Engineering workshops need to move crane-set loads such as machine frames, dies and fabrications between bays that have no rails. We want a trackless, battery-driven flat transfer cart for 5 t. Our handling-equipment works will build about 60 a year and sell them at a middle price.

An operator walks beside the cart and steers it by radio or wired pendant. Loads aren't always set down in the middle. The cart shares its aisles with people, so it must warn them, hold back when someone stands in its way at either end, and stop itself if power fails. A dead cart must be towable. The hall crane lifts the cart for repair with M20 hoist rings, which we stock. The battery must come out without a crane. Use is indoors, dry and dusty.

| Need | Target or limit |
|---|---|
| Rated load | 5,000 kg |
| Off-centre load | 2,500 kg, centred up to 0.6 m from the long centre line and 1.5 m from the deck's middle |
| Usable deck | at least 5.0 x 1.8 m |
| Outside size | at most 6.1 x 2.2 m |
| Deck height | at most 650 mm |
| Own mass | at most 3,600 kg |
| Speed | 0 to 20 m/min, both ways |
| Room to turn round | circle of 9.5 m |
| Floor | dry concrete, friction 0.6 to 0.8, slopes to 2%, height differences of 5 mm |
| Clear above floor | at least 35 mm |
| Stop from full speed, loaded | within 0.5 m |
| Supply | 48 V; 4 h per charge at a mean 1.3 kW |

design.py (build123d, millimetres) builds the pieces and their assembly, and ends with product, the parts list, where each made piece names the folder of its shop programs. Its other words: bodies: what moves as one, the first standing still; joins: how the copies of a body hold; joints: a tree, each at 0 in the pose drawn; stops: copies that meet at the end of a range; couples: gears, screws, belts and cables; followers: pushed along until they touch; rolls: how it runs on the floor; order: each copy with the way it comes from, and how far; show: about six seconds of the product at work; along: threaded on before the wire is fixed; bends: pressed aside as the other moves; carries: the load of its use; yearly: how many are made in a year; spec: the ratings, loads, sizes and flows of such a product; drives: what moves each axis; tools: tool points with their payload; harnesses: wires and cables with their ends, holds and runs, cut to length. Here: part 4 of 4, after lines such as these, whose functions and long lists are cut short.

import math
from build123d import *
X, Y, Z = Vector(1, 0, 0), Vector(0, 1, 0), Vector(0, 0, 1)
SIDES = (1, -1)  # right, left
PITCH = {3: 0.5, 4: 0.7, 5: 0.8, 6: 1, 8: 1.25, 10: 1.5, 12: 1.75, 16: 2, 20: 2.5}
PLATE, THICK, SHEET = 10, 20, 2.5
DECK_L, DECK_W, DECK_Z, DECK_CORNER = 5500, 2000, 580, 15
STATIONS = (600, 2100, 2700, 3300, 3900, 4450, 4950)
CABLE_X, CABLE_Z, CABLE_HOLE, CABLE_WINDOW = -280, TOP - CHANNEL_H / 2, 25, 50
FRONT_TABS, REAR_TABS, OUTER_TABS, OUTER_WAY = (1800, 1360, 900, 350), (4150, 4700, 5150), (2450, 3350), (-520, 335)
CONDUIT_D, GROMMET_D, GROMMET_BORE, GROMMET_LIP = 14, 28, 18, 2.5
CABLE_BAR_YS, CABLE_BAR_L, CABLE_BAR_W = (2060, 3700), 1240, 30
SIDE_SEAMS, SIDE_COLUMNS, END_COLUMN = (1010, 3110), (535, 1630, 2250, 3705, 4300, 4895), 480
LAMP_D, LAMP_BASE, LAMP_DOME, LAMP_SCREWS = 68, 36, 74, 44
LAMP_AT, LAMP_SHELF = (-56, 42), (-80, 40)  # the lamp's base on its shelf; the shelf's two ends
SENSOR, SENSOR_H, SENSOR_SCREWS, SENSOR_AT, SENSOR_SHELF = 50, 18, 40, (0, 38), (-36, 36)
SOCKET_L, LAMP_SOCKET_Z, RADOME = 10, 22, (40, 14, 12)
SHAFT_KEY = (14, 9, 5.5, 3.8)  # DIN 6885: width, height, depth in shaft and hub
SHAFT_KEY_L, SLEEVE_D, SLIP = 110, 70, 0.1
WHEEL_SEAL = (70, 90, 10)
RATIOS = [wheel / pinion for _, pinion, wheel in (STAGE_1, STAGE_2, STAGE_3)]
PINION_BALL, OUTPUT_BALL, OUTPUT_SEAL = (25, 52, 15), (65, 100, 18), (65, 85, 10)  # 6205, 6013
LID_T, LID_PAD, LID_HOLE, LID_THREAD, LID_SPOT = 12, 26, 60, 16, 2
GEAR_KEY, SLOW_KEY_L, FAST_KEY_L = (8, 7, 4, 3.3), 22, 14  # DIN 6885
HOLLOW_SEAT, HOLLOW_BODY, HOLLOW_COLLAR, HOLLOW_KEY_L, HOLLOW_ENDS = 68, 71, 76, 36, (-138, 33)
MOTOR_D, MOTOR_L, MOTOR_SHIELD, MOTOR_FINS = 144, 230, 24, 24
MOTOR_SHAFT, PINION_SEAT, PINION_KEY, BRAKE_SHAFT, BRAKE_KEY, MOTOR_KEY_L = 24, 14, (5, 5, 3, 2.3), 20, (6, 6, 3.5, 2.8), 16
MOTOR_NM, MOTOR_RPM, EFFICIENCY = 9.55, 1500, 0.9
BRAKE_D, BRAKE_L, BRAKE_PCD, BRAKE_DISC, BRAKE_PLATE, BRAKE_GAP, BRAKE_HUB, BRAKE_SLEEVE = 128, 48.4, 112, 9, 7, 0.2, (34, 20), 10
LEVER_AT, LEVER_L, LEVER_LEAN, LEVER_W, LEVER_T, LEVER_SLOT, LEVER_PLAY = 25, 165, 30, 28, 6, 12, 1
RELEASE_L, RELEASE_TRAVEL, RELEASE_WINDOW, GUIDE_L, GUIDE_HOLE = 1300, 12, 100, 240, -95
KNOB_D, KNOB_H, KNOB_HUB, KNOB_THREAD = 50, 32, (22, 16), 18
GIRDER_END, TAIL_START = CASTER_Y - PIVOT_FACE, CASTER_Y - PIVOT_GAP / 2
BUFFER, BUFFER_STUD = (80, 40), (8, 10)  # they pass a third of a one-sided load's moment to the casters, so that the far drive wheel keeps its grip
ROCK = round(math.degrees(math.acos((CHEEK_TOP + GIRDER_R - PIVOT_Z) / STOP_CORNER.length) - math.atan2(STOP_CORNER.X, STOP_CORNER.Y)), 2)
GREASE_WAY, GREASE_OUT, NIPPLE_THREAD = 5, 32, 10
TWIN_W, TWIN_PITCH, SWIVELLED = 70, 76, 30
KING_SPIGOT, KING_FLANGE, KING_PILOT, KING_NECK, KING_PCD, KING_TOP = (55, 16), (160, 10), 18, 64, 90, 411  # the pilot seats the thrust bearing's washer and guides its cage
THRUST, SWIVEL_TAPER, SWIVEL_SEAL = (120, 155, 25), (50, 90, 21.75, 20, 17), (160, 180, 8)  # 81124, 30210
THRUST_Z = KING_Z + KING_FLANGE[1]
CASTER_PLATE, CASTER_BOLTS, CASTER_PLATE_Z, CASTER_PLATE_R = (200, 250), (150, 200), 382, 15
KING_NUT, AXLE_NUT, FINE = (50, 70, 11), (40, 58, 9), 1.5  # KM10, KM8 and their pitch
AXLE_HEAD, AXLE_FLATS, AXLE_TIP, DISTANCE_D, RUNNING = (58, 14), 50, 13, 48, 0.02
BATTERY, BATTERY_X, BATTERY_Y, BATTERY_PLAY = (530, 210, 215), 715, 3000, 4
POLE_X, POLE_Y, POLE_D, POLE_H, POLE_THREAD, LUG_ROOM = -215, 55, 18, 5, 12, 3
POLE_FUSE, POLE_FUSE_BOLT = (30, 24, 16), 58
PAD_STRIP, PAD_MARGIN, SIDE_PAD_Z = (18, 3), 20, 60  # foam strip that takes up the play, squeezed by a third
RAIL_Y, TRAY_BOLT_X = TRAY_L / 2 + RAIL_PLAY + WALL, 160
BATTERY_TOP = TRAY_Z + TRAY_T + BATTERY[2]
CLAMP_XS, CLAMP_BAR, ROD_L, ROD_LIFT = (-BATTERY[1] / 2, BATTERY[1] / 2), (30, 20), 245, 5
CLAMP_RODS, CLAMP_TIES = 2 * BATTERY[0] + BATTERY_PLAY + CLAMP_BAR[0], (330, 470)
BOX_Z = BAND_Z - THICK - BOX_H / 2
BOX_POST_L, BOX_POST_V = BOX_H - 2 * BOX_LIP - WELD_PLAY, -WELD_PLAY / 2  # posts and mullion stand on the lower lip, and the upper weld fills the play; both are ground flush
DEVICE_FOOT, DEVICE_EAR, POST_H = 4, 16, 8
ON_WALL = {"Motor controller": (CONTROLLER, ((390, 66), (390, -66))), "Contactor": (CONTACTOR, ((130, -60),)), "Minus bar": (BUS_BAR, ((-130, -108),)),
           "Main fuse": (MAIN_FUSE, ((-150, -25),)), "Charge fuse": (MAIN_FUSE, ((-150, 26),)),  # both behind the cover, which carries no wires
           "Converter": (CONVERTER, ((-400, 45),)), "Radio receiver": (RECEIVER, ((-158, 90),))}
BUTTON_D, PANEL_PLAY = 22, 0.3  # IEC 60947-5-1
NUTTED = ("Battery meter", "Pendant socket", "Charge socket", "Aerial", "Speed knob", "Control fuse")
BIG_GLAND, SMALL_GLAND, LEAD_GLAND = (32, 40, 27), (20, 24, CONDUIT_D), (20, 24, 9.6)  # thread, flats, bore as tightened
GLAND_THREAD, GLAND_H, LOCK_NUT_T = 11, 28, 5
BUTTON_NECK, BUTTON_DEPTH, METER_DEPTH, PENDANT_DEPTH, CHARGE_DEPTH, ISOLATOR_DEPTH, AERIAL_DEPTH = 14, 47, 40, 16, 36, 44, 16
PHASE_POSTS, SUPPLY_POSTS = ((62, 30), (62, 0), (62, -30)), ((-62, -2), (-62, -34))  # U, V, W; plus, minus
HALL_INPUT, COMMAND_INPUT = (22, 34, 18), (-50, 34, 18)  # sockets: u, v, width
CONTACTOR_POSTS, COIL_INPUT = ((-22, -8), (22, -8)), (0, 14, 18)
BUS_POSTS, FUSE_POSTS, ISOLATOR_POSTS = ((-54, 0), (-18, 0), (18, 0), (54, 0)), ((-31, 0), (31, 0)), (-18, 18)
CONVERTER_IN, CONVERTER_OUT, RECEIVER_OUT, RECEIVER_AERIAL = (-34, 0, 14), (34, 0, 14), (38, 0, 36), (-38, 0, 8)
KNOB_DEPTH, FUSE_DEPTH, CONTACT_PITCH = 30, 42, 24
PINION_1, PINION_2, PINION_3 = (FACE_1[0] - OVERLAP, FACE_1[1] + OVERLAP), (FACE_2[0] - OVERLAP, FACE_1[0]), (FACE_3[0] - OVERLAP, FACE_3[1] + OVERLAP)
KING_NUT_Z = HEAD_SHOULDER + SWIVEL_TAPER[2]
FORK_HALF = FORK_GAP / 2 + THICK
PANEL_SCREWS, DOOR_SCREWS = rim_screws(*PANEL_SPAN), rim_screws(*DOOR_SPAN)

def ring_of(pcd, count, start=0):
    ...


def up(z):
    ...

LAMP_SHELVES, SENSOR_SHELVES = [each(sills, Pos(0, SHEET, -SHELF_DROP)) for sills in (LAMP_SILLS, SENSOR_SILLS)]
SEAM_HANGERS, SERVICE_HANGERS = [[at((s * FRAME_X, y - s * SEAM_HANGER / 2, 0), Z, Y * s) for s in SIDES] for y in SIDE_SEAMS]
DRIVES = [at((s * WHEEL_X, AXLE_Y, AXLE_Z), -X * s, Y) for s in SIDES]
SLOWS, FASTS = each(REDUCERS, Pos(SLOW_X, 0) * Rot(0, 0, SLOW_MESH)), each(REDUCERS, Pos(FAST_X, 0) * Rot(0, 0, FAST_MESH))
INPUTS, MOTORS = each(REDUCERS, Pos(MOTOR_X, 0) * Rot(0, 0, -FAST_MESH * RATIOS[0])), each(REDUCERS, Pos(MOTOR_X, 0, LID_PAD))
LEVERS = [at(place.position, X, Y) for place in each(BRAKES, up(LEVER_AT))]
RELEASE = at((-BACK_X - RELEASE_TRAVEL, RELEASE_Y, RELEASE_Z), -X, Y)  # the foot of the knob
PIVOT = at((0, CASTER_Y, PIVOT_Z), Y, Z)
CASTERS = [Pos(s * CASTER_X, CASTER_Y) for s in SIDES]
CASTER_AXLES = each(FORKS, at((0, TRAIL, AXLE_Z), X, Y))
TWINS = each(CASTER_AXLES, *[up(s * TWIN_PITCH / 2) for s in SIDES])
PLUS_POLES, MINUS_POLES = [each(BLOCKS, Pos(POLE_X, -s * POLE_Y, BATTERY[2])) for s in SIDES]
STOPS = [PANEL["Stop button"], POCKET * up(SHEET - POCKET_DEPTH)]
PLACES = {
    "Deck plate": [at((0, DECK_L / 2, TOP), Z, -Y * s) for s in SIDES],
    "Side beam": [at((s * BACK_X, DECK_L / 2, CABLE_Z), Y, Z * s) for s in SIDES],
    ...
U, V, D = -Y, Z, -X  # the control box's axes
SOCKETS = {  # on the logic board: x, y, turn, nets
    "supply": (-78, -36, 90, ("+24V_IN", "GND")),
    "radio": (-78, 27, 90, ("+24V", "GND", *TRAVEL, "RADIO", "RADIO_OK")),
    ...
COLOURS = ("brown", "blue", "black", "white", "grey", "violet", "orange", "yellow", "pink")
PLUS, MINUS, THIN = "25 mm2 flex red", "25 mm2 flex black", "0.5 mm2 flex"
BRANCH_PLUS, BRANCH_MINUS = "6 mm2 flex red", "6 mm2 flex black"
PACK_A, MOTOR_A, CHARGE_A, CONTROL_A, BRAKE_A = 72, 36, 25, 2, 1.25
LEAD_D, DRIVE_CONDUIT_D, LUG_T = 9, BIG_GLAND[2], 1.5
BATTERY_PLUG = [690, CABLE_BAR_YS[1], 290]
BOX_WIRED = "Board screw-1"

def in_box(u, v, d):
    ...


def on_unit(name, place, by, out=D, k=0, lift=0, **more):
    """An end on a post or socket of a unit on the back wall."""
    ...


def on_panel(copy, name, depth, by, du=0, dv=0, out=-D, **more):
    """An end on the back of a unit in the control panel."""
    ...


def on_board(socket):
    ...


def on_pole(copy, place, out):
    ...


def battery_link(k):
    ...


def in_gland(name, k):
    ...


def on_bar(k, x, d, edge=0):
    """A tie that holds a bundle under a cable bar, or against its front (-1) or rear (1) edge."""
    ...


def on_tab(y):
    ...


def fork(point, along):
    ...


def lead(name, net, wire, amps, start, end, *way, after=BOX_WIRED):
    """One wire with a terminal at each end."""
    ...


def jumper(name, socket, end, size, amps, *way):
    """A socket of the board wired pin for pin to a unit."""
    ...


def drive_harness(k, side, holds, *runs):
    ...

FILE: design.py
def end_harness(k, end, holds, *runs):
    nets = SOCKETS[end][3]
    ends = {"board": {**on_board(end), "fitted_in_place": True},
            "lamp": {"on": f"Warning lamp base-{k + 1}", "by": "M12 4", "at": (LAMP_SHELVES[k] * Pos(*LAMP_AT) * Pos(0, LAMP_D / 2 + SOCKET_L, LAMP_SOCKET_Z)).position, "out": Y * SIDES[k], "row": X},
            "sensor": {"on": f"Obstacle sensor-{k + 1}", "by": "M8 4", "at": (SENSOR_SHELVES[k] * Pos(*SENSOR_AT) * Pos(0, SENSOR / 2 + SOCKET_L, SENSOR_H / 2)).position, "out": Y * SIDES[k], "row": X},
            **({"stop": {"on": "Stop contacts-2", "by": "ferrule", "at": (STOPS[1] * up(-BUTTON_DEPTH)).position, "out": -Y, "row": Z, "pitch": CONTACT_PITCH / 3}} if k else {})}
    targets = ("lamp.1", "lamp.3", "sensor.1", "sensor.3", "sensor.4", "stop.1", "stop.2", "stop.3", "stop.4")
    return {"name": f"{end.title()} end", "after": "Box screw-1", "ends": ends, "runs": list(runs),
            "holds": {"gland": in_gland("Conduit gland", k), "outer": on_tab(OUTER_TABS[k]), **{f"tab {n}": on_tab(y) for n, y in enumerate((FRONT_TABS, REAR_TABS)[k], 1)}, **holds},
            "wires": [[net, f"board.{pin}", target, f"{THIN} {COLOURS[pin - 1]}", 0.15] for pin, (net, target) in enumerate(zip(nets, targets), 1)]}


HARNESSES = [
    *[battery_link(k) for k in range(3)],
    {"name": "Battery", "after": "Clamp nut-1",
     "ends": {"plus": on_pole("Pole fuse-1", PLUS_POLES[-1] * Pos(POLE_FUSE_BOLT, 0), Y), "minus": on_pole("Battery-1", MINUS_POLES[0], Y - X),
              "plug": {"by": "SB175", "at": BATTERY_PLUG, "out": X, "row": Y, "mates": "Supply.plug", "after": "Cover screw-1"}},
     "holds": {"pair": fork([BATTERY_X + CLAMP_XS[1] + CLAMP_BAR[0], BATTERY_Y + 230, BATTERY_TOP + 14], Y),
               **{name: {"tie": "Clamp bar-2", "at": [BATTERY_X + CLAMP_XS[1] + CLAMP_BAR[0] / 2 + LEAD_D, BATTERY_Y + y, BATTERY_TOP + CLAMP_BAR[1] / 2], "along": Y}
                  for name, y in zip(("first", "second"), CLAMP_TIES)}},
     "runs": [["minus", 290, [843, 3040, 368], [843, 3140, 368], "pair"], ["plus", 125, "pair"], {"via": ["pair", 104, "first", 144, "second", 300, "plug"], "cover": "sleeve"}],
     "wires": [["+48V", "plus.1", "plug.1", PLUS, PACK_A], ["0V", "minus.1", "plug.2", MINUS, PACK_A]]},
    {"name": "Supply", "after": "Box screw-1",
     "ends": {"plug": {"by": "SB175", "at": BATTERY_PLUG, "out": -X, "row": Y, "mates": "Battery.plug", "after": "Cover screw-1"},
              "plus": on_unit("Main fuse", FUSE_POSTS[0], "ring M8", -U, after=BOX_WIRED), "minus": on_unit("Minus bar", BUS_POSTS[0], "ring M8", -U, after=BOX_WIRED)},
     "holds": {**{f"bar {n}": on_bar(1, x, 2 * LEAD_D) for n, x in enumerate((520, 150, -220, -590), 1)},
               "pair": fork([-680, CABLE_BAR_YS[1], 280], (X + Z / 2).normalized()), "upper": in_gland("Lead gland", 0), "lower": in_gland("Lead gland", 1)},
     "runs": [{"via": ["plug", 120, "bar 1", 385, "bar 2", 385, "bar 3", 385, "bar 4", 97, "pair"], "cover": "sleeve"}, ["pair", 130, "upper", 485, "plus"], ["pair", 170, "lower", 485, "minus"]],
     "wires": [["+48V", "plug.1", "plus.1", PLUS, PACK_A], ["0V", "plug.2", "minus.1", MINUS, PACK_A]]},
    lead("Fuse to isolator", "+48V_FUSED", PLUS, PACK_A, on_unit("Main fuse", FUSE_POSTS[1], "ring M8", -(U + 2 * V).normalized()),
         on_panel("Isolator", "Isolator", ISOLATOR_DEPTH + POST_H, "ring M8", ISOLATOR_POSTS[0], out=(U - 2 * V).normalized()), 375, in_box(-170, -72, 60), in_box(-360, -100, 130)),
    lead("Isolator to contactor", "+48V_ON", PLUS, PACK_A, on_panel("Isolator", "Isolator", ISOLATOR_DEPTH + POST_H, "ring M8", ISOLATOR_POSTS[1], out=U),
         on_unit("Contactor", CONTACTOR_POSTS[0], "ring M8", -U), 515, in_box(-150, -90, 115)),
    lead("Right controller plus", "+48V_DRIVE", PLUS, MOTOR_A, on_unit("Contactor", CONTACTOR_POSTS[1], "ring M8", (U + V).normalized(), lift=LUG_T),
         on_unit("Motor controller", SUPPLY_POSTS[0], "ring M6", -U), 215),
    lead("Left controller plus", "+48V_DRIVE", PLUS, MOTOR_A, on_unit("Contactor", CONTACTOR_POSTS[1], "ring M8", (3 * U - V).normalized()),
         on_unit("Motor controller", SUPPLY_POSTS[0], "ring M6", -U, 1), 165),
    lead("Right controller minus", "0V", MINUS, MOTOR_A, on_unit("Minus bar", BUS_POSTS[2], "ring M8", (U + V).normalized()),
         on_unit("Motor controller", SUPPLY_POSTS[1], "ring M6", -U), 465, in_box(-50, -56, 24), in_box(60, -24, 16), in_box(190, -22, 16), in_box(265, 20, 40)),
    lead("Left controller minus", "0V", MINUS, MOTOR_A, on_unit("Minus bar", BUS_POSTS[3], "ring M8", U),
         on_unit("Motor controller", SUPPLY_POSTS[1], "ring M6", -U, 1), 400, in_box(130, -118, 42)),
    lead("Branch feed", "+48V_ON", PLUS, CHARGE_A, on_unit("Contactor", CONTACTOR_POSTS[0], "ring M8", (V - 2 * U).normalized(), lift=LUG_T),
         on_unit("Charge fuse", FUSE_POSTS[1], "ring M8", (U - V / 2).normalized()), 240, in_box(-10, -30, 70)),
    lead("Charge plus", "+48V_BRANCH", BRANCH_PLUS, CHARGE_A, on_unit("Charge fuse", FUSE_POSTS[0], "ring M8", -(U + V / 2).normalized()),
         on_panel("Charge socket", "Charge socket", CHARGE_DEPTH, "ferrule", dv=10), 460, in_box(-300, -10, 55), in_box(-520, -25, 80)),
    lead("Charge minus", "0V", BRANCH_MINUS, CHARGE_A, on_unit("Minus bar", BUS_POSTS[0], "ring M8", (V - U).normalized(), lift=LUG_T),
         on_panel("Charge socket", "Charge socket", CHARGE_DEPTH, "ferrule", dv=-10), 475, in_box(-280, -75, 45), in_box(-480, -90, 60), in_box(-558, -75, 100)),
    {"name": "Control supply", "after": BOX_WIRED,
     "ends": {"feed": on_unit("Charge fuse", FUSE_POSTS[0], "ring M8", (V / 3 - U).normalized(), lift=LUG_T),
              "fuse": on_panel("Control fuse", "Control fuse", FUSE_DEPTH, "spade 6.3", pitch=10),
              "key": on_panel("Key contacts", "Key switch", BUTTON_DEPTH, "ferrule", pitch=CONTACT_PITCH),
              "meter": on_panel("Battery meter", "Battery meter", METER_DEPTH, "Mini-Fit 2"),
              "converter": on_unit("Converter", CONVERTER_IN, "pluggable 5.08 2"), "minus": on_unit("Minus bar", BUS_POSTS[1], "ring M8", (V - U / 2).normalized())},
     "holds": {"wall": fork(in_box(-290, 15, 80), U), "panel": fork(in_box(-370, 20, 95), U), "keys": fork(in_box(-450, 25, 100), U)},
     "runs": [["feed", 120, "wall"], ["minus", 195, "wall"], {"via": ["wall", 85, "panel", 85, "keys"], "cover": "spiral"},
              ["panel", 95, "converter"], ["keys", 75, "key"], ["keys", 150, "meter"], ["keys", 180, "fuse"]],
     "wires": [["+48V_BRANCH", "feed.1", "fuse.1", BRANCH_PLUS, CONTROL_A], ["+48V_CONTROL", "fuse.2", "key.1", "0.75 mm2 flex red", CONTROL_A],
               ["+48V_KEY", "key.2", "converter.1", "0.75 mm2 flex orange", CONTROL_A], ["0V", "converter.2", "minus.1", "0.75 mm2 flex black", CONTROL_A],
               ["+48V_CONTROL", "fuse.2", "meter.1", "0.75 mm2 flex red", 0.02], ["0V", "meter.2", "minus.1", "0.75 mm2 flex black", 0.02]]},
    {"name": "Panel", "after": BOX_WIRED,
     "ends": {"board": on_board("panel"), "stop": on_panel("Stop contacts", "Stop button", BUTTON_DEPTH, "ferrule", pitch=CONTACT_PITCH / 3),
              "reset": on_panel("Reset contacts", "Reset button", BUTTON_DEPTH, "ferrule", pitch=CONTACT_PITCH),
              "mode": on_panel("Mode contacts", "Mode switch", BUTTON_DEPTH, "ferrule", pitch=CONTACT_PITCH / 2),
              "pendant": on_panel("Pendant socket", "Pendant socket", PENDANT_DEPTH, "solder", pitch=3),
              "interlock": on_panel("Charge socket", "Charge socket", CHARGE_DEPTH, "ferrule", du=13, pitch=5)},
     "holds": {"first": fork(in_box(-270, 15, 135), U), "second": fork(in_box(-340, 25, 125), U)},
     "runs": [{"via": ["board", 365, in_box(0, 5, 95), "first"], "cover": "spiral"}, ["first", 85, "pendant"], ["first", 100, "stop"], ["first", 75, "second"],
              ["second", 80, "reset"], ["second", 180, "mode"], ["second", 260, "interlock"]],
     "wires": [[net, f"board.{pin}", target, f"{THIN} {COLOURS[pin % len(COLOURS)]}", 0.05] for pin, (net, target) in enumerate(
         zip(SOCKETS["panel"][3], [f"{end}.{n}" for end, pins in (("stop", 4), ("interlock", 2), ("reset", 2), ("mode", 2), ("pendant", 5)) for n in range(1, pins + 1)]), 1)]
              + [["PENDANT", "mode.3", "pendant.6", f"{THIN} red", 0.05]]},
    jumper("Board supply", "supply", on_unit("Converter", CONVERTER_OUT, "pluggable 3.81 2", keyed="coding pins"), "1.5 mm2 flex", 3.5, 430, in_box(-60, 45, 85), in_box(-310, 55, 90)),
    jumper("Speed knob", "knob", on_panel("Speed knob", "Speed knob", KNOB_DEPTH, "pluggable 3.81 3", keyed="coding pins"), THIN, 0.01, 560, in_box(-20, 85, 110), in_box(-340, 50, 110)),
    jumper("Radio", "radio", on_unit("Radio receiver", RECEIVER_OUT, "pluggable 3.81 8", keyed="coding pins"), THIN, 0.1, 160),
    jumper("Contactor coil", "coil", on_unit("Contactor", COIL_INPUT, "Mini-Fit 4"), THIN, 0.42, 105),
    jumper("Right command", "right command", on_unit("Motor controller", COMMAND_INPUT, "Mini-Fit 5", keyed="green sleeve"), THIN, 0.01, 255),
    jumper("Left command", "left command", on_unit("Motor controller", COMMAND_INPUT, "Mini-Fit 5", k=1, keyed="red sleeve"), THIN, 0.01, 260),
    {"name": "Aerial", "after": BOX_WIRED, "ends": {"a": on_unit("Radio receiver", RECEIVER_AERIAL, "SMA"), "b": on_panel("Aerial", "Aerial", AERIAL_DEPTH, "SMA")},
     "runs": [["a", 275, "b"]], "cables": [{"kind": "coax RG174", "d": 2.8, "from": "a", "to": "b", "amps": 0.01}]},
    drive_harness(0, "right", {"left": on_bar(0, -560, DRIVE_CONDUIT_D), "middle": on_bar(0, -180, DRIVE_CONDUIT_D), "right": on_bar(0, 160, DRIVE_CONDUIT_D), "fan": fork([350, 1970, 190], (Y + Z / 2).normalized())},
                  ["U", 125, "split"], ["V", 120, "split"], ["W", 125, "split"], ["hall", 195, "split"], ["board", 495, in_box(200, 45, 100), in_box(450, 50, 105), "split"],
                  {"via": ["split", 86, "gland", 375, "left", 395, "middle", 355, "right", 253, "fan"], "cover": "conduit 20"}, ["fan", 135, "motor"], ["fan", 185, "sensors"], ["fan", 290, "brake"]),
    drive_harness(1, "left", {"left": on_bar(0, -600, DRIVE_CONDUIT_D, -1), "fan": fork([-380, 1965, 185], (Y + Z / 2).normalized())},
                  ["U", 125, "split"], ["V", 120, "split"], ["W", 125, "split"], ["hall", 195, "split"], ["board", 525, in_box(190, -30, 110), in_box(450, -80, 105), "split"],
                  {"via": ["split", 86, "gland", 375, "left", 277, "fan"], "cover": "conduit 20"}, ["fan", 125, "motor"], ["fan", 185, "sensors"], ["fan", 305, "brake"]),
    end_harness(0, "front", {"bar 1": on_bar(0, -500, CONDUIT_D, 1), "bar 2": on_bar(0, -300, CONDUIT_D, 1), "fan": fork([-150, 230, 400], (X - Y - Z).normalized())},
                ["board", 130, "gland"],
                {"via": ["gland", 390, "outer", 445, [-585, 2150, 325], "bar 1", 210, "bar 2", 435, [-215, 2050, 375], "tab 1", 455, "tab 2", 475, "tab 3", 570, "tab 4", 230, "fan"], "cover": "conduit 10"},
                {"via": ["fan", 315, "lamp"], "cover": "sleeve"}, {"via": ["fan", 185, "sensor"], "cover": "sleeve"}),
    end_harness(1, "rear", {"bar 1": on_bar(1, -490, CONDUIT_D, 1), "bar 2": on_bar(1, -310, CONDUIT_D, 1), "fan": fork([-270, 5270, 410], (Y - Z).normalized())},
                ["board", 120, "gland"],
                {"via": ["gland", 445, "outer", 505, [-600, 3680, 365], "bar 1", 190, "bar 2", 630, [-225, 3735, 400], [CABLE_X, 3850, CABLE_Z], [CABLE_X, 3920, CABLE_Z], "tab 1", 570, "tab 2", 465, "tab 3", 168, "fan"], "cover": "conduit 10"},
                {"via": ["fan", 265, "lamp"], "cover": "sleeve"}, {"via": ["fan", 505, "sensor"], "cover": "sleeve"}, {"via": ["fan", 565, "stop"], "cover": "sleeve"}),
]


def copies(name, part=0, of=1):
    """The names of a piece's copies, or of one part of them (the right side's, the front end's)."""
    count = len(PLACES[name]) // of
    return [f"{name}-{k + 1}" for k in range(part * count, (part + 1) * count)]


def every(*names):
    return [copy for name in names for copy in copies(name)]


def on_side(k, *names):
    return [copy for name in names for copy in copies(name, k, 2)]


def joined(many, few, how):
    """Joins each of many copies to the one of few that it stands on."""
    return [[copy, few[k * len(few) // len(many)], how] for k, copy in enumerate(many)]


def put(names, way=None, travel=60):
    return {"put": [names] if isinstance(names, str) else names, **({"from": [c + 0 for c in way], "travel": travel} if way else {})}


def group(name, *order):
    return {"group": name, "steps": list(order)}


def drive_steps(k):
    """Builds one drive unit on the bench and bolts it under the frame."""
    side, inward = SIDE_NAMES[k], -X * SIDES[k]

    def one(*names):
        return on_side(k, *names)

    def bearing(name, end):
        return [one(f"{name} bearing {ring}")[end] for ring in ("inner", "outer")]

    def bearings(name):
        return [put(bearing(name, 0), -inward), put(bearing(name, 1), inward)]

    def housing(end, way):
        return [group(f"{side} housing {end + 1}", put(one("Bearing housing")[end]), put(one("Housing seal")[end], way), put(one("Housing nipple")[end], Z.cross(way), 20)),
                put(one("Hub sleeve")[end], way, 300), put(f"@{side} housing {end + 1}", way, 300), put(bearing("Wheel", end), way, 300)]

    return [
        group(f"{side} drive",
              put(one("Drive shaft")), put(one("Shaft key")[0], Y, 20),
              put(one("Drive wheel core"), -inward, 220), put(one("Drive tread"), -inward, 220),  # the core is shrunk on bare, and gets its tread when it has cooled
              *housing(1, -inward), put(one("End plate")[1], -inward), put(one("End bolt")[1], -inward), put(one("Blind cover"), -inward), put(one("Cover bolt")[4:], -inward),
              *housing(0, inward), put(one("Reducer sleeve"), inward, 240),
              group(f"{side} seal cover", put(one("Seal cover")), put(one("Cover seal"), inward)), put(f"@{side} seal cover", inward, 240),
              put(one("Cover bolt")[:4], inward, 240), put(one("Shaft key")[1], Y, 160),
              group(f"{side} reducer",
                    put(one("Reducer case")), put(one("Output seal")[0], inward, 160),
                    group(f"{side} train",
                          put(one("Hollow shaft")), put(one("Output key"), -Y), put(one("Output gear"), -inward, 100), put(one("Output spacer"), -inward), *bearings("Output"),
                          group(f"{side} slow", put(one("Slow pinion shaft")), put(one("Slow key"), Plane(SLOWS[k]).x_dir), put(one("Second gear"), inward, 90),
                                put(one("Slow spacer"), inward), *bearings("Slow")),
                          put(f"@{side} slow", Y, 100),
                          group(f"{side} fast", put(one("Fast pinion shaft")), put(one("Fast key"), Plane(FASTS[k]).x_dir), put(one("First gear"), inward),
                                put(one("Fast spacer"), inward), *bearings("Fast")),
                          put(f"@{side} fast", Y, 100)),
                    put(f"@{side} train", inward, 170), put(one("Case dowel"), inward),
                    group(f"{side} lid", put(one("Reducer cover")), put(one("Output seal")[1], -inward)),
                    put(f"@{side} lid", inward),  # cover and motor flange lie on liquid gasket; gear oil goes in at the breather, up to the level plug
                    put(one("Case screw", "Drain plug", "Level plug", "Breather"), inward),
                    group(f"{side} motor", put(one("Motor case", "Motor stator", "Motor rotor")), put(one("Pinion key", "Brake key"), Plane(INPUTS[k]).x_dir, 140),
                          *[put(one(name), -inward) for name in ("Motor pinion", "Pinion washer", "Pinion screw")]),
                    put(f"@{side} motor", inward, 100), put(one("Motor screw"), inward, 260),
                    put(one("Brake flange", "Brake body", "Brake plate", "Brake lever", "Brake disc"), inward), put(one("Brake screw"), inward, 80),
                    group(f"{side} arm", put(one("Torque arm")), put(one("Arm bush"), inward)), put(f"@{side} arm", -inward, 140), put(one("Arm bolt"), -inward, 150)),
              put(f"@{side} reducer", inward, 200), put(one("End plate")[0], inward, 320), put(one("End bolt")[0], inward, 320)),
        put(f"@{side} drive", -Z, 320), put(one("Foot washer"), -Z, 300), put(one("Foot bolt"), -Z, 340),
        put(one("Anchor spacer"), -Z, 180), put(one("Anchor washer"), -inward), put(one("Anchor bolt"), -inward, 120)]


def caster_steps(k):
    """Builds one caster and bolts it to the levelling beam."""
    side, axle = SIDE_NAMES[k], Plane(CASTER_AXLES[k]).z_dir

    def one(*names):
        return on_side(k, *names)

    def hub(n, way):
        return [put([f"Hub bearing inner-{n}", f"Hub bearing outer-{n}"], way), put(f"Axle sleeve-{n}", way)]

    def wheel(n):
        return [group(f"twin {n}", put(f"Caster wheel core-{n}"), put(f"Caster tread-{n}", axle, 90), *hub(2 * n - 1, axle), put(f"Distance tube-{n}", -axle), *hub(2 * n, -axle)),
                put(f"@twin {n}", -Z, 320)]

    return [
        group(f"{side} caster",
              put(one("Fork crown")), put(one("Fork leg"), -Z), put(one("King pin"), Z), put(one("King bolt"), -Z, 260),
              put(one("Thrust bearing lower", "Thrust bearing upper"), Z, 90),
              group(f"{side} head", put(one("Swivel head")), put(one("Caster plate"), Z), put(one("Swivel seal"), -Z)), put(f"@{side} head", Z, 100),
              put(one("Swivel bearing cup", "Swivel bearing cone"), Z), put(one("King nut"), Z), put(one("Swivel cap"), Z), put(one("Swivel nipple"), Z),
              *wheel(2 * k + 1), *wheel(2 * k + 2), put(one("Caster axle"), -axle, 260), put(one("Axle nut"), axle)),
        put(f"@{side} caster", -Z, 220), put(one("Caster bolt"), Z, 180), *[{"put": [nut], "path": [[0, 0, -26], [0, way * CASTER_PLATE[1], 0]]} for nut, way in zip(one("Caster nut"), (-1, 1, -1, 1))]]


SIDE_NAMES = ("right", "left")
S235, S355, DC01, C45, GEAR_STEEL = "mild steel S235", "structural steel S355", "steel DC01", "steel C45", "case-hardening steel 16MnCr5"
YELLOW, GREY, DARK, BLUE = "#f9b80e paint", "#727370 paint", "#3c3e3c paint", "#27568c paint"


def made(material, finish, *names):
    return {name: {"folder": name.lower().replace(" ", "_"), "material": material, "finish": finish} for name in names}


def standard(size, *names):
    return {name: {"bought": size, "finish": "ground steel" if size.startswith(("BEARING", "ISO2338")) else "zinc steel"} for name in names}


def bought(what, material, finish, grams, *threads):
    return {"bought": what, "material": material, "finish": finish, "grams": grams, **({"threads": list(threads)} if threads else {})}


def thread(d, pitch, z0, z1, male=True, x=0, y=0):
    return {"male": male, "d": d, "pitch": pitch, "from": [x, y, z0], "to": [x, y, z1]}


def rings(what, **grams):
    return {name.replace("_", " "): bought(what, "bearing steel 100Cr6", "ground steel", g) for name, g in grams.items()}


def panel_switch(what, head, finish, block):
    return {head: bought(what, "PA6", finish, 30, thread(BUTTON_D, FINE, 0, -BUTTON_NECK)), block: bought(what, "PA6", "grey plastic", 24, thread(BUTTON_D, FINE, -SHEET, -BUTTON_NECK - 1, False))}


def with_nut(name, what, material, finish, grams, d, pitch, length):
    return {name: bought(what, material, finish, grams, thread(d, pitch, 0, -length)),
            f"{name} nut": bought(f"lock nut M{d} x {pitch}", material, finish, round(d / 4), thread(d, pitch, 0, LOCK_NUT_T, False))}


MOTOR = "brushless DC motor 48 V 1.5 kW 36 A, 1500 rpm, Hall sensors, flange FF165 with shaft seal, made to order with a pinion shaft end 14 x 22 (keyway 5, M6) and a brake shaft 20"
BRAKE = "spring-applied motor brake with steel friction flange, hand release lever and M8 socket, 16 N m, 24 V 30 W, bore 20"
LAMP = "LED warning lamp with sounder 24 V 3 W"
ISOLATOR = "battery isolator switch 48 V 200 A"

PIECES = {
    **made(S235, YELLOW, "Deck plate", "Side beam", "End beam", "Girder", "Girder cap", "Tail girder", "Cross member", "Outrigger", "Axle web", "Axle bracket", "Bearing pad", "Shear block",
           "Torque anchor", "Lifting lug", "Beam stiffener", "Front pivot plate", "Rear pivot plate", "Tray rail", "Box rail", "Cable tab", "Cable bar",
           "Tail outrigger", "Pivot tie", "Tray post", "Release guide", "Release steady"),
    **made(S235, GREY, "Hanger", "Seam hanger", "Service hanger", "Hanger stub", "Corner hanger", "Wheel guard", "Reducer guard", "Stop collar",
           "Front skirt", "Middle skirt", "Release skirt", "Rear skirt", "Control skirt", "Lamp panel", "Sensor panel", "Stop panel"),
    **made(DC01, GREY, "Lamp shelf", "Sensor shelf", "Control box", "Front gland plate", "Rear gland plate", "Box post", "Box mullion", "Control panel", "Box cover"),
    **made(DC01, YELLOW, "Stop pocket"), **made("PP", "black plastic", "Pole cover"),
    **made("aluminium 5052-H32", "#3f9fdc paint", "Lamp plate"), **made("aluminium 5052-H32", "white paint", "Sensor plate"),
    **made("cast steel", DARK, "Drive wheel core", "Caster wheel core"),
    **made("TPU", "#4b5232 rubber", "Drive tread"), **made("TPU", "black rubber", "Caster tread"),  # bonded on, as the shop casts no polyurethane
    **made(C45, "ground steel", "Drive shaft", "Hollow shaft"),
    **made(C45, "blackened steel", "Hub sleeve", "Reducer sleeve", "End plate", "Blind cover", "Seal cover", "Fast spacer", "Slow spacer", "Output spacer",
           "Anchor spacer", "Pivot pin", "King pin", "Swivel cap", "Caster axle", "Axle sleeve", "Distance tube"),
    **made("ductile iron", DARK, "Bearing housing"), **made("cast iron", BLUE, "Reducer case", "Reducer cover"),
    **made(GEAR_STEEL, "steel", "Motor pinion", "First gear", "Fast pinion shaft", "Second gear", "Slow pinion shaft", "Output gear"),
    **made(S235, DARK, "Torque arm", "Keeper plate", "Battery tray", "Battery stop", "Clamp bar"),
    **made(S355, DARK, "Beam cheek", "Beam plate", "Beam spine", "Beam hub", "Caster plate", "Swivel head", "Fork crown", "Fork leg"),
    "Seat plate": {"folder": "caster_plate", "material": S355, "finish": DARK},
    **made("phosphor bronze", "bronze", "Pivot bush"), **made("FR4", "green", "Logic board"),

    **standard("ISO7380 M6x10", "Skirt screw", "End screw"), **standard("ISO7380 M3x6", "Board screw"), **standard("ISO7380 M4x25", "Sensor screw"),
    **standard("ISO7380 M4x10", "Plate screw", "Unit screw", "Panel screw", "Cover screw"), **standard("ISO7380 M4x12", "Lamp screw"), **standard("ISO7380 M4x8", "Pocket screw"),
    **standard("ISO7380 M6x16", "Pole cover screw"), **standard(f"ROD M10x{RELEASE_L}", "Release rod"),
    **standard("CLINCH M4", "Lamp shelf nut", "Sensor shelf nut", "Sensor nut", "Pocket nut", "Wall nut", "Lip nut"),
    **standard("ISO4017 M8x25", "Cover bolt"), **standard("ISO4017 M8x16", "Box screw", "Hanger bolt", "Pole bolt"), **standard("ISO4017 M10x30", "Tray bolt"),
    **standard("ISO4017 M12x30", "End bolt", "Keeper bolt"), **standard("ISO4017 M12x35", "Arm bolt", "King bolt"),
    **standard("ISO4017 M16x50", "Foot bolt"), **standard("ISO4017 M16x65", "Caster bolt"), **standard("ISO4017 M16x90", "Anchor bolt"),
    **standard("ISO4762 M6x70", "Brake screw"), **standard("ISO4762 M8x25", "Case screw"), **standard("ISO4762 M10x25", "Motor screw"),
    **standard("ISO7040 M16", "Caster nut"), **standard("ISO7040 M10", "Clamp nut", "Release nut"), **standard("ISO4032 M10", "Rod nut"), **standard("ISO7089 M16", "Foot washer", "Anchor washer"),
    **standard(f"ROD M10x{ROD_L}", "Clamp rod"), **standard("ISO2338 8x20", "Case dowel"),
    **standard("BEARING 6205", "Fast bearing inner", "Fast bearing outer"),
    **rings("cylindrical roller bearing NJ 205, 25 x 52 x 15", Slow_bearing_inner=38, Slow_bearing_outer=100),
    **rings("ball bearing 6013, 65 x 100 x 18", Output_bearing_inner=140, Output_bearing_outer=300),
    **rings("spherical roller bearing 21310, 50 x 110 x 27", Wheel_bearing_inner=850, Wheel_bearing_outer=450),
    **rings("cylindrical roller thrust bearing 81124, 120 x 155 x 25", Thrust_bearing_lower=740, Thrust_bearing_upper=400),
    **rings("tapered swivel bearing, ISO 355 series 3DB, bore 50 (30210)", Swivel_bearing_cone=370, Swivel_bearing_cup=170),
    **rings("sealed ball bearing 6208-2RS C3, 40 x 80 x 18", Hub_bearing_inner=120, Hub_bearing_outer=250),
    **{name: bought("rotary shaft seal {} x {} x {}, type A, NBR".format(*size), "rubber NBR", "black rubber", round(size[0] / 2))
       for name, size in (("Housing seal", WHEEL_SEAL), ("Cover seal", WHEEL_SEAL), ("Output seal", OUTPUT_SEAL), ("Swivel seal", SWIVEL_SEAL))},
    **{name: bought(f"parallel key DIN 6885 A {key[0]} x {key[1]} x {length}", C45, "steel", round(key[0] * key[1] * length / 135))
       for name, key, length in (("Shaft key", SHAFT_KEY, SHAFT_KEY_L), ("Output key", SHAFT_KEY, HOLLOW_KEY_L), ("Slow key", GEAR_KEY, SLOW_KEY_L), ("Fast key", GEAR_KEY, FAST_KEY_L),
                                 ("Pinion key", PINION_KEY, MOTOR_KEY_L), ("Brake key", BRAKE_KEY, MOTOR_KEY_L))},
    "King nut": bought("self-locking shaft nut KM10, M50 x 1.5", C45, "steel", 140, thread(KING_NUT[0], FINE, 0, KING_NUT[2], False)),
    "Axle nut": bought("self-locking shaft nut KM8, M40 x 1.5", C45, "steel", 85, thread(AXLE_NUT[0], FINE, 0, AXLE_NUT[2], False)),
    **{name: bought(f"grease nipple DIN 71412 A M{d} x 1", C45, "zinc steel", d - 2, thread(d, 1, 0, -5.5)) for name, d in (("Housing nipple", 6), ("Swivel nipple", 6), ("Pivot nipple", 10))},
    **{name: bought("screw plug DIN 910 M16 x 1.5 with seal", C45, "zinc steel", 35, thread(16, FINE, 0, -11)) for name in ("Drain plug", "Level plug")},
    "Breather": bought("breather plug M16 x 1.5 with seal", "brass C360", "brass", 40, thread(16, FINE, 0, -11)),
    "Arm bush": bought("bonded torque-arm bush 16 x 40 x 30", "steel sleeves with an elastic layer", "blackened steel", 130),
    "Motor case": bought(MOTOR, "aluminium A380", "black paint", 6000, *[thread(6, 1, MOTOR_L, MOTOR_L - LID_THREAD, False, p.position.X, p.position.Y) for p in ring_of(BRAKE_PCD, 3, 60)]),
    "Motor stator": bought(MOTOR, "laminated steel with copper windings", "copper", 8000),
    "Motor rotor": bought(MOTOR, "steel with neodymium magnets", "steel", 4600, thread(6, 1, PINION_1[0] - LID_PAD, PINION_1[0] - LID_PAD + LID_THREAD, False)),
    **{name: bought("large washer 6.6 x 22 x 2, ISO 7094", S235, "zinc steel", 5) for name in ("Pinion washer", "Pole cover washer")}, **standard("ISO4762 M6x16", "Pinion screw"),
    "Brake body": bought(BRAKE, S235, "zinc steel", 1718), "Brake plate": bought(BRAKE, S235, "blackened steel", 626),
    "Brake flange": bought(BRAKE, C45, "ground steel", 720), "Brake lever": bought(BRAKE, S235, "zinc steel", 280),
    "Release knob": bought("star knob DIN 6336 K 50, M10", "PA6-GF30", "red plastic", 40, thread(10, PITCH[10], 0, KNOB_THREAD, False)),
    "Beam buffer": bought("polyurethane buffer 80 x 40 with a stud M8, 95 Shore A, 8 kN/mm", "TPU", "black rubber", 300, thread(BUFFER_STUD[0], PITCH[8], 0, -BUFFER_STUD[1])),
    "Brake disc": bought(BRAKE, "steel hub, aluminium disc with linings", "black", 255),
    "Battery": bought("sealed lead-acid traction battery 12 V 180 Ah, M8 terminals", "PP", "#2f7d3c plastic", 57000,
                      *[thread(8, PITCH[8], BATTERY[2] + POLE_H, BATTERY[2] - POLE_THREAD, False, POLE_X, s * POLE_Y) for s in SIDES]),
    "Pole fuse": bought("battery terminal fuse 80 V 160 A, breaks 6 kA, M8", "copper", "black plastic", 90),
    **{name: bought("self-adhesive EPDM foam strip {} x {}, cut to length".format(*PAD_STRIP), "EPDM foam", "black rubber", grams) for name, grams in (("Side pad", 8), ("End pad", 4), ("Panel gasket", 10), ("Cover gasket", 18))},
    "Motor controller": bought("brushless motor controller 48 V, 50 A, 100 A peak, limit set to 72 A", "aluminium A380", "aluminium", 1300),
    "Contactor": bought("DC contactor 48 V 200 A with precharge resistor and auxiliary break contact, coil 24 V 10 W", "PBT-GF30", "black plastic", 480),
    "Minus bar": bought("insulated bus bar 150 A, four M8 studs", "PBT-GF30", "black plastic", 260),
    **{name: bought(f"covered fuse holder with strip fuse 80 V {amps} A", "PBT-GF30", "black plastic", 180) for name, amps in (("Main fuse", 125), ("Charge fuse", 32))},
    **with_nut("Control fuse", "sealed panel fuse holder with screw cap and fuse 125 V DC 5 A", "PBT-GF30", "black plastic", 20, 16, 1, 12),
    **with_nut("Speed knob", "sealed panel potentiometer with knob, 22 mm, 5 kOhm", "PA6", "black plastic", 25, BUTTON_D, FINE, 12),
    "Converter": bought("DC-DC converter 48 V to 24 V 6 A", "aluminium A380", "aluminium", 320),
    "Radio receiver": bought("radio remote receiver 24 V 2 W, four relays and a stop relay 5 A", "ABS", "orange plastic", 300),
    "Warning lamp base": bought(LAMP, "ABS", "white plastic", 110, *[thread(4, PITCH[4], 0, NIPPLE_THREAD, False, 0, s * LAMP_SCREWS / 2) for s in SIDES]),
    "Warning lamp dome": bought(LAMP, "PC", "#c4141e plastic", 50),
    "Obstacle sensor": bought("radar area sensor 24 V 2 W, fan of 120 degrees, field set 2.2 m wide and 2 m long, PNP on while clear", "PBT-GF30", "black plastic", 90),
    **panel_switch("latching mushroom stop switch LA38, 22 mm, 2 NC, 10 A", "Stop button", "red plastic", "Stop contacts"),
    **panel_switch("push button LA38, 22 mm, momentary, 1 NO, 10 A", "Reset button", "blue plastic", "Reset contacts"),
    **panel_switch("key switch LA38, 22 mm, off and on, 1 NO, 10 A", "Key switch", "chrome", "Key contacts"),
    **panel_switch("selector switch LA38, 22 mm, radio or pendant, changeover, 10 A", "Mode switch", "black plastic", "Mode contacts"),
    "Isolator": bought(ISOLATOR, "PBT-GF30", "black plastic", 240, thread(BUTTON_D, FINE, -SHEET, -BUTTON_NECK - 1, False)),
    "Isolator knob": bought(ISOLATOR, "PA6", "red plastic", 50, thread(BUTTON_D, FINE, 0, -BUTTON_NECK)),
    **with_nut("Battery meter", "battery discharge meter 48 V, 52 mm", "ABS", "black plastic", 90, 52, FINE, 20),
    **with_nut("Pendant socket", "circular panel socket GX20, 6 poles", "zinc", "nickel", 20, 20, 1, 12),
    **with_nut("Charge socket", "charging socket 60 V 50 A, two shrouded poles and an interlock contact", "PA6", "black plastic", 110, 40, FINE, 20),
    **with_nut("Aerial", "stub aerial 433 MHz for a panel, SMA", "ABS", "black plastic", 15, 10, 1, 12),
    **with_nut("Drive gland", "conduit gland M32 x 1.5", "PA6", "black plastic", 32, BIG_GLAND[0], FINE, GLAND_THREAD),
    **with_nut("Lead gland", "cable gland M20 x 1.5", "PA6", "black plastic", 12, LEAD_GLAND[0], FINE, GLAND_THREAD),
    **with_nut("Conduit gland", "conduit gland M20 x 1.5", "PA6", "black plastic", 12, SMALL_GLAND[0], FINE, GLAND_THREAD),
    **standard("STANDOFF M3x12", "Standoff"),
    "Grommet": bought("rubber grommet 25 x 18 x 8", "rubber EPDM", "black rubber", 5),
}
PIECES["Battery stop"]["threads"] = [thread(10, PITCH[10], THICK, 0, False, x) for x in (*CLAMP_XS, TRAY_BOLT_X)]
PIECES["King pin"]["threads"] = [thread(KING_NUT[0], FINE, KING_TOP, KING_NUT_Z - 2)]
PIECES["Caster axle"]["threads"] = [thread(AXLE_NUT[0], FINE, FORK_HALF + AXLE_TIP, FORK_HALF - 3)]

BODIES = {"frame": [], "levelling beam": every("Beam cheek", "Beam hub", "Pivot bush", "Beam plate", "Beam spine", "Beam buffer", "Seat plate", "Caster plate", "Swivel head", "Caster bolt", "Caster nut",
                                               "Swivel cap", "Swivel nipple", "Swivel seal", "Thrust bearing upper", "Swivel bearing cup")}

JOINTS = [{"name": "levelling", "type": "hinge", "on": "frame", "moves": "levelling beam", "at": PIVOT.position, "axis": Y, "range": [-ROCK, ROCK], "holds_by": "load"}]  # the floor rocks it
COUPLES = []
for k, side in enumerate(SIDE_NAMES):
    for name, on, place, axis, pieces in (
        ("wheel", "frame", DRIVES[k], X, ("Drive wheel core", "Drive tread", "Drive shaft", "Shaft key", "Hub sleeve", "Wheel bearing inner", "Reducer sleeve", "End plate", "End bolt",
                                          "Hollow shaft", "Output gear", "Output key", "Output spacer", "Output bearing inner")),
        ("slow shaft", "frame", SLOWS[k], X, ("Slow pinion shaft", "Second gear", "Slow key", "Slow spacer", "Slow bearing inner")),
        ("fast shaft", "frame", FASTS[k], X, ("Fast pinion shaft", "First gear", "Fast key", "Fast spacer", "Fast bearing inner")),
        ("rotor", "frame", INPUTS[k], X, ("Motor rotor", "Motor pinion", "Pinion key", "Pinion washer", "Pinion screw", "Brake disc", "Brake key")),
        ("swivel", "levelling beam", CASTERS[k] * up(THRUST_Z), Z, ("Fork crown", "Fork leg", "King pin", "King nut", "King bolt", "Thrust bearing lower", "Swivel bearing cone",
                                                                    "Caster axle", "Axle nut", "Axle sleeve", "Distance tube", "Hub bearing inner")),
    ):
        BODIES[f"{side} {name}"] = on_side(k, *pieces)
        JOINTS.append({"name": f"{side} {name}", "type": "hinge", "on": on, "moves": f"{side} {name}", "at": place.position, "axis": axis})
    for follows, drive, ratio, pair in (("rotor", "fast shaft", RATIOS[0], ("Motor pinion", "First gear")), ("fast shaft", "slow shaft", RATIOS[1], ("Fast pinion shaft", "Second gear")),
                                        ("slow shaft", "wheel", RATIOS[2], ("Slow pinion shaft", "Output gear")))[::-1]:
        COUPLES.append({"follows": f"{side} {follows}", "drive": f"{side} {drive}", "ratio": -ratio, "between": on_side(k, *pair)})
for n, place in enumerate(TWINS):
    name = f"caster wheel {n + 1}"
    BODIES[name] = [copy for piece in ("Caster wheel core", "Caster tread", "Hub bearing outer") for copy in copies(piece, n, len(TWINS))]
    JOINTS.append({"name": name, "type": "hinge", "on": f"{SIDE_NAMES[n // 2]} swivel", "moves": name, "at": place.position, "axis": Plane(place).z_dir})
BODIES["release rod"] = every("Release rod", "Release knob", "Release nut")
RELEASE_TURN, LEVER_SWING = 360 * RELEASE_TRAVEL / PITCH[10], round(math.degrees(math.asin(RELEASE_TRAVEL / LEVER_L)), 1)
JOINTS.append({"name": "brake release", "type": "screw", "on": "frame", "moves": "release rod", "at": RELEASE.position, "axis": X, "pitch": PITCH[10], "range": [0, RELEASE_TURN]})
FOLLOWERS = []
for side, lever, place, nut in zip(SIDE_NAMES, copies("Brake lever"), LEVERS, copies("Release nut")[::-1]):
    name = f"{side} brake lever"
    BODIES[name] = [lever]
    JOINTS.append({"name": name, "type": "hinge", "on": "frame", "moves": name, "at": place.position, "axis": Y.rotate(Axis.X, -LEVER_LEAN), "range": [0, LEVER_SWING]})
    FOLLOWERS.append({"joint": name, "between": [lever, nut], "toward": -1})  # the brake's springs return it

# The deck's seam is a butt weld, all others are MAG fillets; the deck is stitched on from below.
# Bolts in tapped holes of the drives, casters, keeper and tray, and the release knob, are set with thread locker, which has no join of its own
SIDE_HANGERS, SIDE_SEAM_HANGERS = 2 * len(SIDE_COLUMNS), len(SEAM_HANGERS)
JOINS = [["Deck plate-1", "Deck plate-2", "weld"], *joined(copies("End beam"), copies("Deck plate"), "weld"),
         *joined(copies("Hanger")[:SIDE_HANGERS], copies("Side beam"), "weld"), *joined(copies("Hanger")[SIDE_HANGERS:], copies("End beam"), "weld"),
         *joined(copies("Seam hanger")[:SIDE_SEAM_HANGERS], copies("Side beam"), "weld"), *joined(copies("Seam hanger")[SIDE_SEAM_HANGERS:], copies("End beam"), "weld"),
         *[[tab, "Girder-2" if y < GIRDER_END else "Tail girder-2", "weld"] for tab, y in zip(copies("Cable tab"), FRONT_TABS + REAR_TABS + OUTER_TABS)],
         *[[member, f"Deck plate-{1 + (y > DECK_L / 2)}", "weld"] for member, y in zip(every("Cross member", "Outrigger", "Tail outrigger"), STATIONS + 2 * STATIONS[:-1] + 2 * STATIONS[-1:])],
         *[[tie, plate, "weld"] for tie in copies("Pivot tie") for plate in every("Front pivot plate", "Rear pivot plate")],
         *[[post, member, "weld"] for post, member in zip(copies("Tray post"), 2 * ["Girder-1", "Side beam-1"])],
         ["Release guide-1", "Side beam-2", "weld"], ["Release steady-1", "Girder-1", "weld"],
         *[[plate, cheek, "weld"] for plate in every("Beam hub", "Seat plate", "Beam plate", "Beam spine") for cheek in copies("Beam cheek")],
         *joined(every("Front gland plate", "Rear gland plate", "Box post", "Box mullion"), copies("Control box"), "weld")]
for k in range(2):
    girder, tail, beam = on_side(k, "Girder", "Tail girder", "Side beam")
    members = copies("Cross member")
    JOINS += joined(every("Deck plate", "Axle web", "Front pivot plate", "Cable bar") + on_side(k, "Axle bracket", "Torque anchor", "Reducer guard", "Outrigger") + members[:-1] + ["End beam-1"], [girder], "weld")
    JOINS += joined(every("Front pivot plate", "Rear pivot plate") + members[-1:] + on_side(k, "Tail outrigger") + ["End beam-2", "Deck plate-2"], [tail], "weld")
    JOINS += joined(every("Deck plate", "End beam") + on_side(k, "Outrigger", "Tail outrigger", "Axle bracket", "Lifting lug", "Beam stiffener", "Corner hanger"), [beam], "weld")
    JOINS += [[pad, bracket, "weld"] for pad in on_side(k, "Bearing pad") for bracket in on_side(k, "Axle bracket")]
JOINS += joined(copies("Wheel guard"), copies("Bearing pad")[1::2], "weld") + [[rail, outrigger, "weld"] for rail in copies("Box rail") for outrigger in on_side(1, "Outrigger")[1:4]]
JOINS += joined(copies("Output seal")[::2], copies("Reducer case"), "press") + joined(copies("Output seal")[1::2], copies("Reducer cover"), "press")
UPRIGHTS = iter(("Box post-2", "Box mullion-1", "Box mullion-1", "Box post-1"))
JOINS += [[nut, "Control box-1" if v != BOX_POST_V else next(UPRIGHTS), "press"] for nut, (_, v) in zip(copies("Lip nut"), PANEL_SCREWS + DOOR_SCREWS)]
JOINS += joined(copies("Box post"), every("Front gland plate", "Rear gland plate"), "weld")
for how, pairs in {
    "weld": (("Girder cap", "Girder"), ("Hanger stub", "Side beam"), ("Shear block", "Bearing pad"), ("Battery stop", "Battery tray"), ("Fork leg", "Fork crown"), ("Swivel head", "Caster plate"),
             ("Tray post", "Tray rail"), ("Stop collar", "Control panel")),
    "glue": (("Drive tread", "Drive wheel core"), ("Caster tread", "Caster wheel core"),
             ("Side pad", "Battery tray"), ("End pad", "Battery stop"), ("Panel gasket", "Control panel"), ("Cover gasket", "Box cover")),
    "press": (("Housing seal", "Bearing housing"), ("Cover seal", "Seal cover"), ("Swivel seal", "Swivel head"), ("Hub bearing outer", "Caster wheel core"),
              ("Drive wheel core", "Drive shaft"), ("Wheel bearing inner", "Drive shaft"),
              ("Swivel bearing cup", "Swivel head"), ("Swivel cap", "Swivel head"), ("Thrust bearing lower", "King pin"), ("Pivot bush", "Beam hub"), ("Arm bush", "Torque arm"),
              ("Case dowel", "Reducer case"), ("Output gear", "Hollow shaft"), ("Second gear", "Slow pinion shaft"), ("First gear", "Fast pinion shaft"), ("Motor pinion", "Motor rotor"),
              ("Output bearing inner", "Hollow shaft"), ("Slow bearing inner", "Slow pinion shaft"), ("Fast bearing inner", "Fast pinion shaft"),
              ("Standoff", "Control box"), ("Wall nut", "Control box"), ("Pocket nut", "Stop pocket"),
              ("Lamp shelf nut", "Lamp shelf"), ("Sensor shelf nut", "Sensor shelf"), ("Sensor nut", "Sensor shelf")),
}.items():
    JOINS += [join for many, few in pairs for join in joined(copies(many), copies(few), how)]

ORDER = [
    # The frame is welded and painted first.
    put(copies("Girder")), put(copies("Cross member")[:-1] + copies("Axle web"), Z, 280),
    group("pivot clevis", put("Front pivot plate-1"), put(copies("Pivot tie"), Y), put("Rear pivot plate-1", Y)), put("@pivot clevis", Y),  # welded in with a mandrel through its eyes
    put(copies("Tail girder"), Z, 140), put(copies("Cross member")[-1], Z, 140), put(every("Outrigger", "Tail outrigger", "Axle bracket"), Z, 280), put(copies("End beam"), Z, 140),
    *[step for k, s in enumerate(SIDES) for step in (put(on_side(k, "Side beam"), X * s), put(on_side(k, "Lifting lug", "Beam stiffener"), X * s))],
    put(every("Bearing pad", "Torque anchor", "Tray post", "Release guide", "Release steady", "Box rail", "Cable bar", "Girder cap", "Hanger", "Seam hanger", "Hanger stub", "Corner hanger"), -Z, 220), put(copies("Cable tab"), Z, 100),
    put(every("Shear block", "Wheel guard", "Reducer guard", "Tray rail"), -Z, 400), put("Deck plate-1", Z), put("Deck plate-2", Z), put(copies("Grommet"), -Y, 30),
    put(copies("Release nut"), -Z), put("Release rod-1", -X, RELEASE_L), put("Release knob-1", -X),  # the rod is screwed through its guide and nuts into the steady
    *drive_steps(0), *drive_steps(1),
    group("levelling beam", put("Beam hub-1"), put("Beam cheek-1", Y), put("Beam cheek-2", -Y), put(copies("Beam spine"), Z, 180), put("Beam plate-1", -Z),
          put("Seat plate-1", X, 280), put("Seat plate-2", -X, 280), put("Pivot bush-1", Y, 110), put("Pivot bush-2", -Y, 110), put(copies("Beam buffer"), Z, 130),
          *caster_steps(0), *caster_steps(1)),
    put("@levelling beam", -Z, 540), put("Pivot pin-1", Y, 280), {"put": ["Keeper plate-1"], "path": [[0, 0, 15], [0, 60, 0], [0, 0, -400]]}, put(every("Keeper bolt", "Pivot nipple"), Y),
    group("control box", put("Control box-1"), put("Front gland plate-1", -Y), put("Rear gland plate-1", Y), put(every("Box post", "Box mullion"), -X), put(every("Standoff", "Wall nut"), X, 20),
          *[{"put": [nut], "path": [[10, 0, 0], [0, u, -v], [-40, 0, 0]]} for nut, (u, v) in zip(copies("Lip nut"), PANEL_SCREWS + DOOR_SCREWS)],
          put(copies("Drive gland"), -Y), {"put": copies("Drive gland nut"), "path": [[0, 40, 0], [-240, 0, 0]]},
          put(copies("Lead gland"), Y), {"put": copies("Lead gland nut"), "path": [[0, -40, 0], [0, 0, 20], [-240, 0, 0]]},
          put(copies("Conduit gland"), X), {"put": copies("Conduit gland nut"), "path": [[-40, 0, 0], [0, 0, -30], [-200, 0, 0]]},
          *[{"put": [unit], "path": [[-100, 0, 0], [0, 0, (BOX_Z - place.position.Z) / 4], [-140, 0, 0]]} for name in ON_WALL for unit, place in zip(copies(name), PLACES[name])],
          put("Logic board-1", -X, 240), put(every("Unit screw", "Board screw"), -X, 240),
          group("control panel", put("Control panel-1"), put("Stop collar-1", -X), put("Panel gasket-1", X),
                put(["Stop button-1", *every("Reset button", "Key switch", "Mode switch", "Isolator knob", *NUTTED)], -X),
                put(["Stop contacts-1", *every("Reset contacts", "Key contacts", "Mode contacts", "Isolator", *[f"{name} nut" for name in NUTTED])], X, 90)),
          put("@control panel", -X, 100), put(copies("Panel screw"), -X)),
    put("@control box", -Z, 450), {"put": copies("Box screw"), "path": [[0, 0, -100], [-330, 0, 0]]},
    group("battery", put("Battery tray-1"), put(copies("Battery stop"), Z, 180), put(copies("Clamp rod"), Z, 180), put(copies("Rod nut"), Z, 260), put(every("Side pad", "End pad"), Z, 180),
          *[put(battery, Z, 260) for battery in copies("Battery")], put("Pole fuse-1", Z), put(copies("Pole bolt"), Z), put(copies("Clamp bar"), Z), put(copies("Clamp nut"), Z),
          put("Pole cover-1", Z), put(copies("Pole cover washer"), Z), put(copies("Pole cover screw"), Z)),
    put("@battery", X, 560),
    put(copies("Tray bolt"), -Z),
    *[step for k, (end, out, panel) in enumerate((("front", -Y, "Lamp panel-1"), ("rear", Y, "Stop panel-1"))) for step in (
        group(f"{end} lamp", put(on_side(k, "Lamp shelf")), put(on_side(k, "Lamp shelf nut"), -out, 90),
              put(on_side(k, "Warning lamp base", "Warning lamp dome"), Z), put(on_side(k, "Lamp screw"), -Z),
              put(panel, out), put(on_side(k, "Lamp plate"), out), put(on_side(k, "Plate screw")[:2], out),
              *([group("pocket", put("Stop pocket-1"), put(copies("Pocket nut"), -Y)), put("@pocket", -Y, 100),
                 put(copies("Pocket screw"), Y), put("Stop button-2", Y, 80), put("Stop contacts-2", -Y)] if k else [])),
        group(f"{end} sensor", put(on_side(k, "Sensor shelf")), put(on_side(k, "Sensor shelf nut"), -out, 90), put(on_side(k, "Sensor nut"), -Z),
              put(on_side(k, "Obstacle sensor"), Z), put(on_side(k, "Sensor screw"), Z),
              put(on_side(k, "Sensor panel"), out), put(on_side(k, "Sensor plate"), out), put(on_side(k, "Plate screw")[2:], out)),
        put(f"@{end} lamp", out, 140), put(f"@{end} sensor", out, 140), put(on_side(k, "End screw"), out))],
    group("box cover", put("Box cover-1"), put("Cover gasket-1", X)), {"put": ["@box cover"], "path": [[-12, 0, 0], [0, 0, -85], [-120, 0, 0]]}, put(copies("Cover screw"), -X, 120),
    *[step for k, s in enumerate(SIDES) for step in (put(on_side(k, "Service hanger"), X * s), {"put": on_side(k, "Hanger bolt"), "path": [[0, 80 * s, 0], [80 * s, 0, 0]]})],
    put(["Front skirt-1", "Middle skirt-1", "Rear skirt-1"], X), put(on_side(0, "Skirt screw"), X),
    put(["Front skirt-2", "Release skirt-1", "Control skirt-1"], -X), put(on_side(1, "Skirt screw"), -X),
]

RATIO = math.prod(RATIOS)
WHEEL_NM, PAYLOAD = round(MOTOR_NM * RATIO * EFFICIENCY), 5000

product = {
    "name": "Trackless battery transfer cart 5 t",
    "yearly": 60,
    "pieces": PIECES,
    "bodies": BODIES,
    "joins": JOINS,
    "joints": JOINTS,
    "couples": COUPLES,
    "followers": FOLLOWERS,
    "bends": [list(pair) for pair in zip(copies("Beam buffer"), copies("Tail girder"))],
    "stops": [*[{"joint": "levelling", "at": -s * ROCK, "between": ["Beam cheek-1", *on_side(k, "Tail girder")]} for k, s in enumerate(SIDES)],
              *[{"joint": "brake release", "at": turn, "between": [copy, "Release guide-1"]} for turn, copy in ((0, "Release nut-1"), (RELEASE_TURN, "Release knob-1"))]],
    "drives": [{"joint": f"{side} wheel", "by": on_side(k, "Motor stator", "Motor rotor"), "rated": WHEEL_NM, "peak": 2 * WHEEL_NM, "speed": round(6 * MOTOR_RPM / RATIO), "brake": True}
               for k, side in enumerate(SIDE_NAMES)],
    "tools": [{"on": "Deck plate-1", "at": [0, DECK_L / 2, DECK_Z], "payload_kg": PAYLOAD}],
    "rolls": {"along": [0, -1, 0], "wheels": [[f"{side} wheel", f"Drive tread-{k}"] for k, side in enumerate(SIDE_NAMES, 1)]
                                             + [[f"caster wheel {n}", copy] for n, copy in enumerate(copies("Caster tread"), 1)]},
    "carries": [{"on": copies("Deck plate"), "newtons": PAYLOAD * 9.81}],
    "harnesses": HARNESSES,
    "order": ORDER,
    "show": [{"light": True, "seconds": 0.4}, {"move": {"right swivel": SWIVELLED, "left swivel": SWIVELLED}, "seconds": 0.3}, {"move": {"roll": 1200}, "seconds": 3},
             {"move": {"right swivel": SWIVELLED + 180, "left swivel": SWIVELLED - 180}, "seconds": 0.8}, {"move": {"roll": 0}, "seconds": 3},
             {"move": {"right swivel": 0, "left swivel": 0}, "seconds": 0.8}],
    "spec": {"size": [DECK_L, DECK_W, DECK_Z], "grams": 3240000, "volts": 48, "watts": 1300, "run_hours": 4},
}
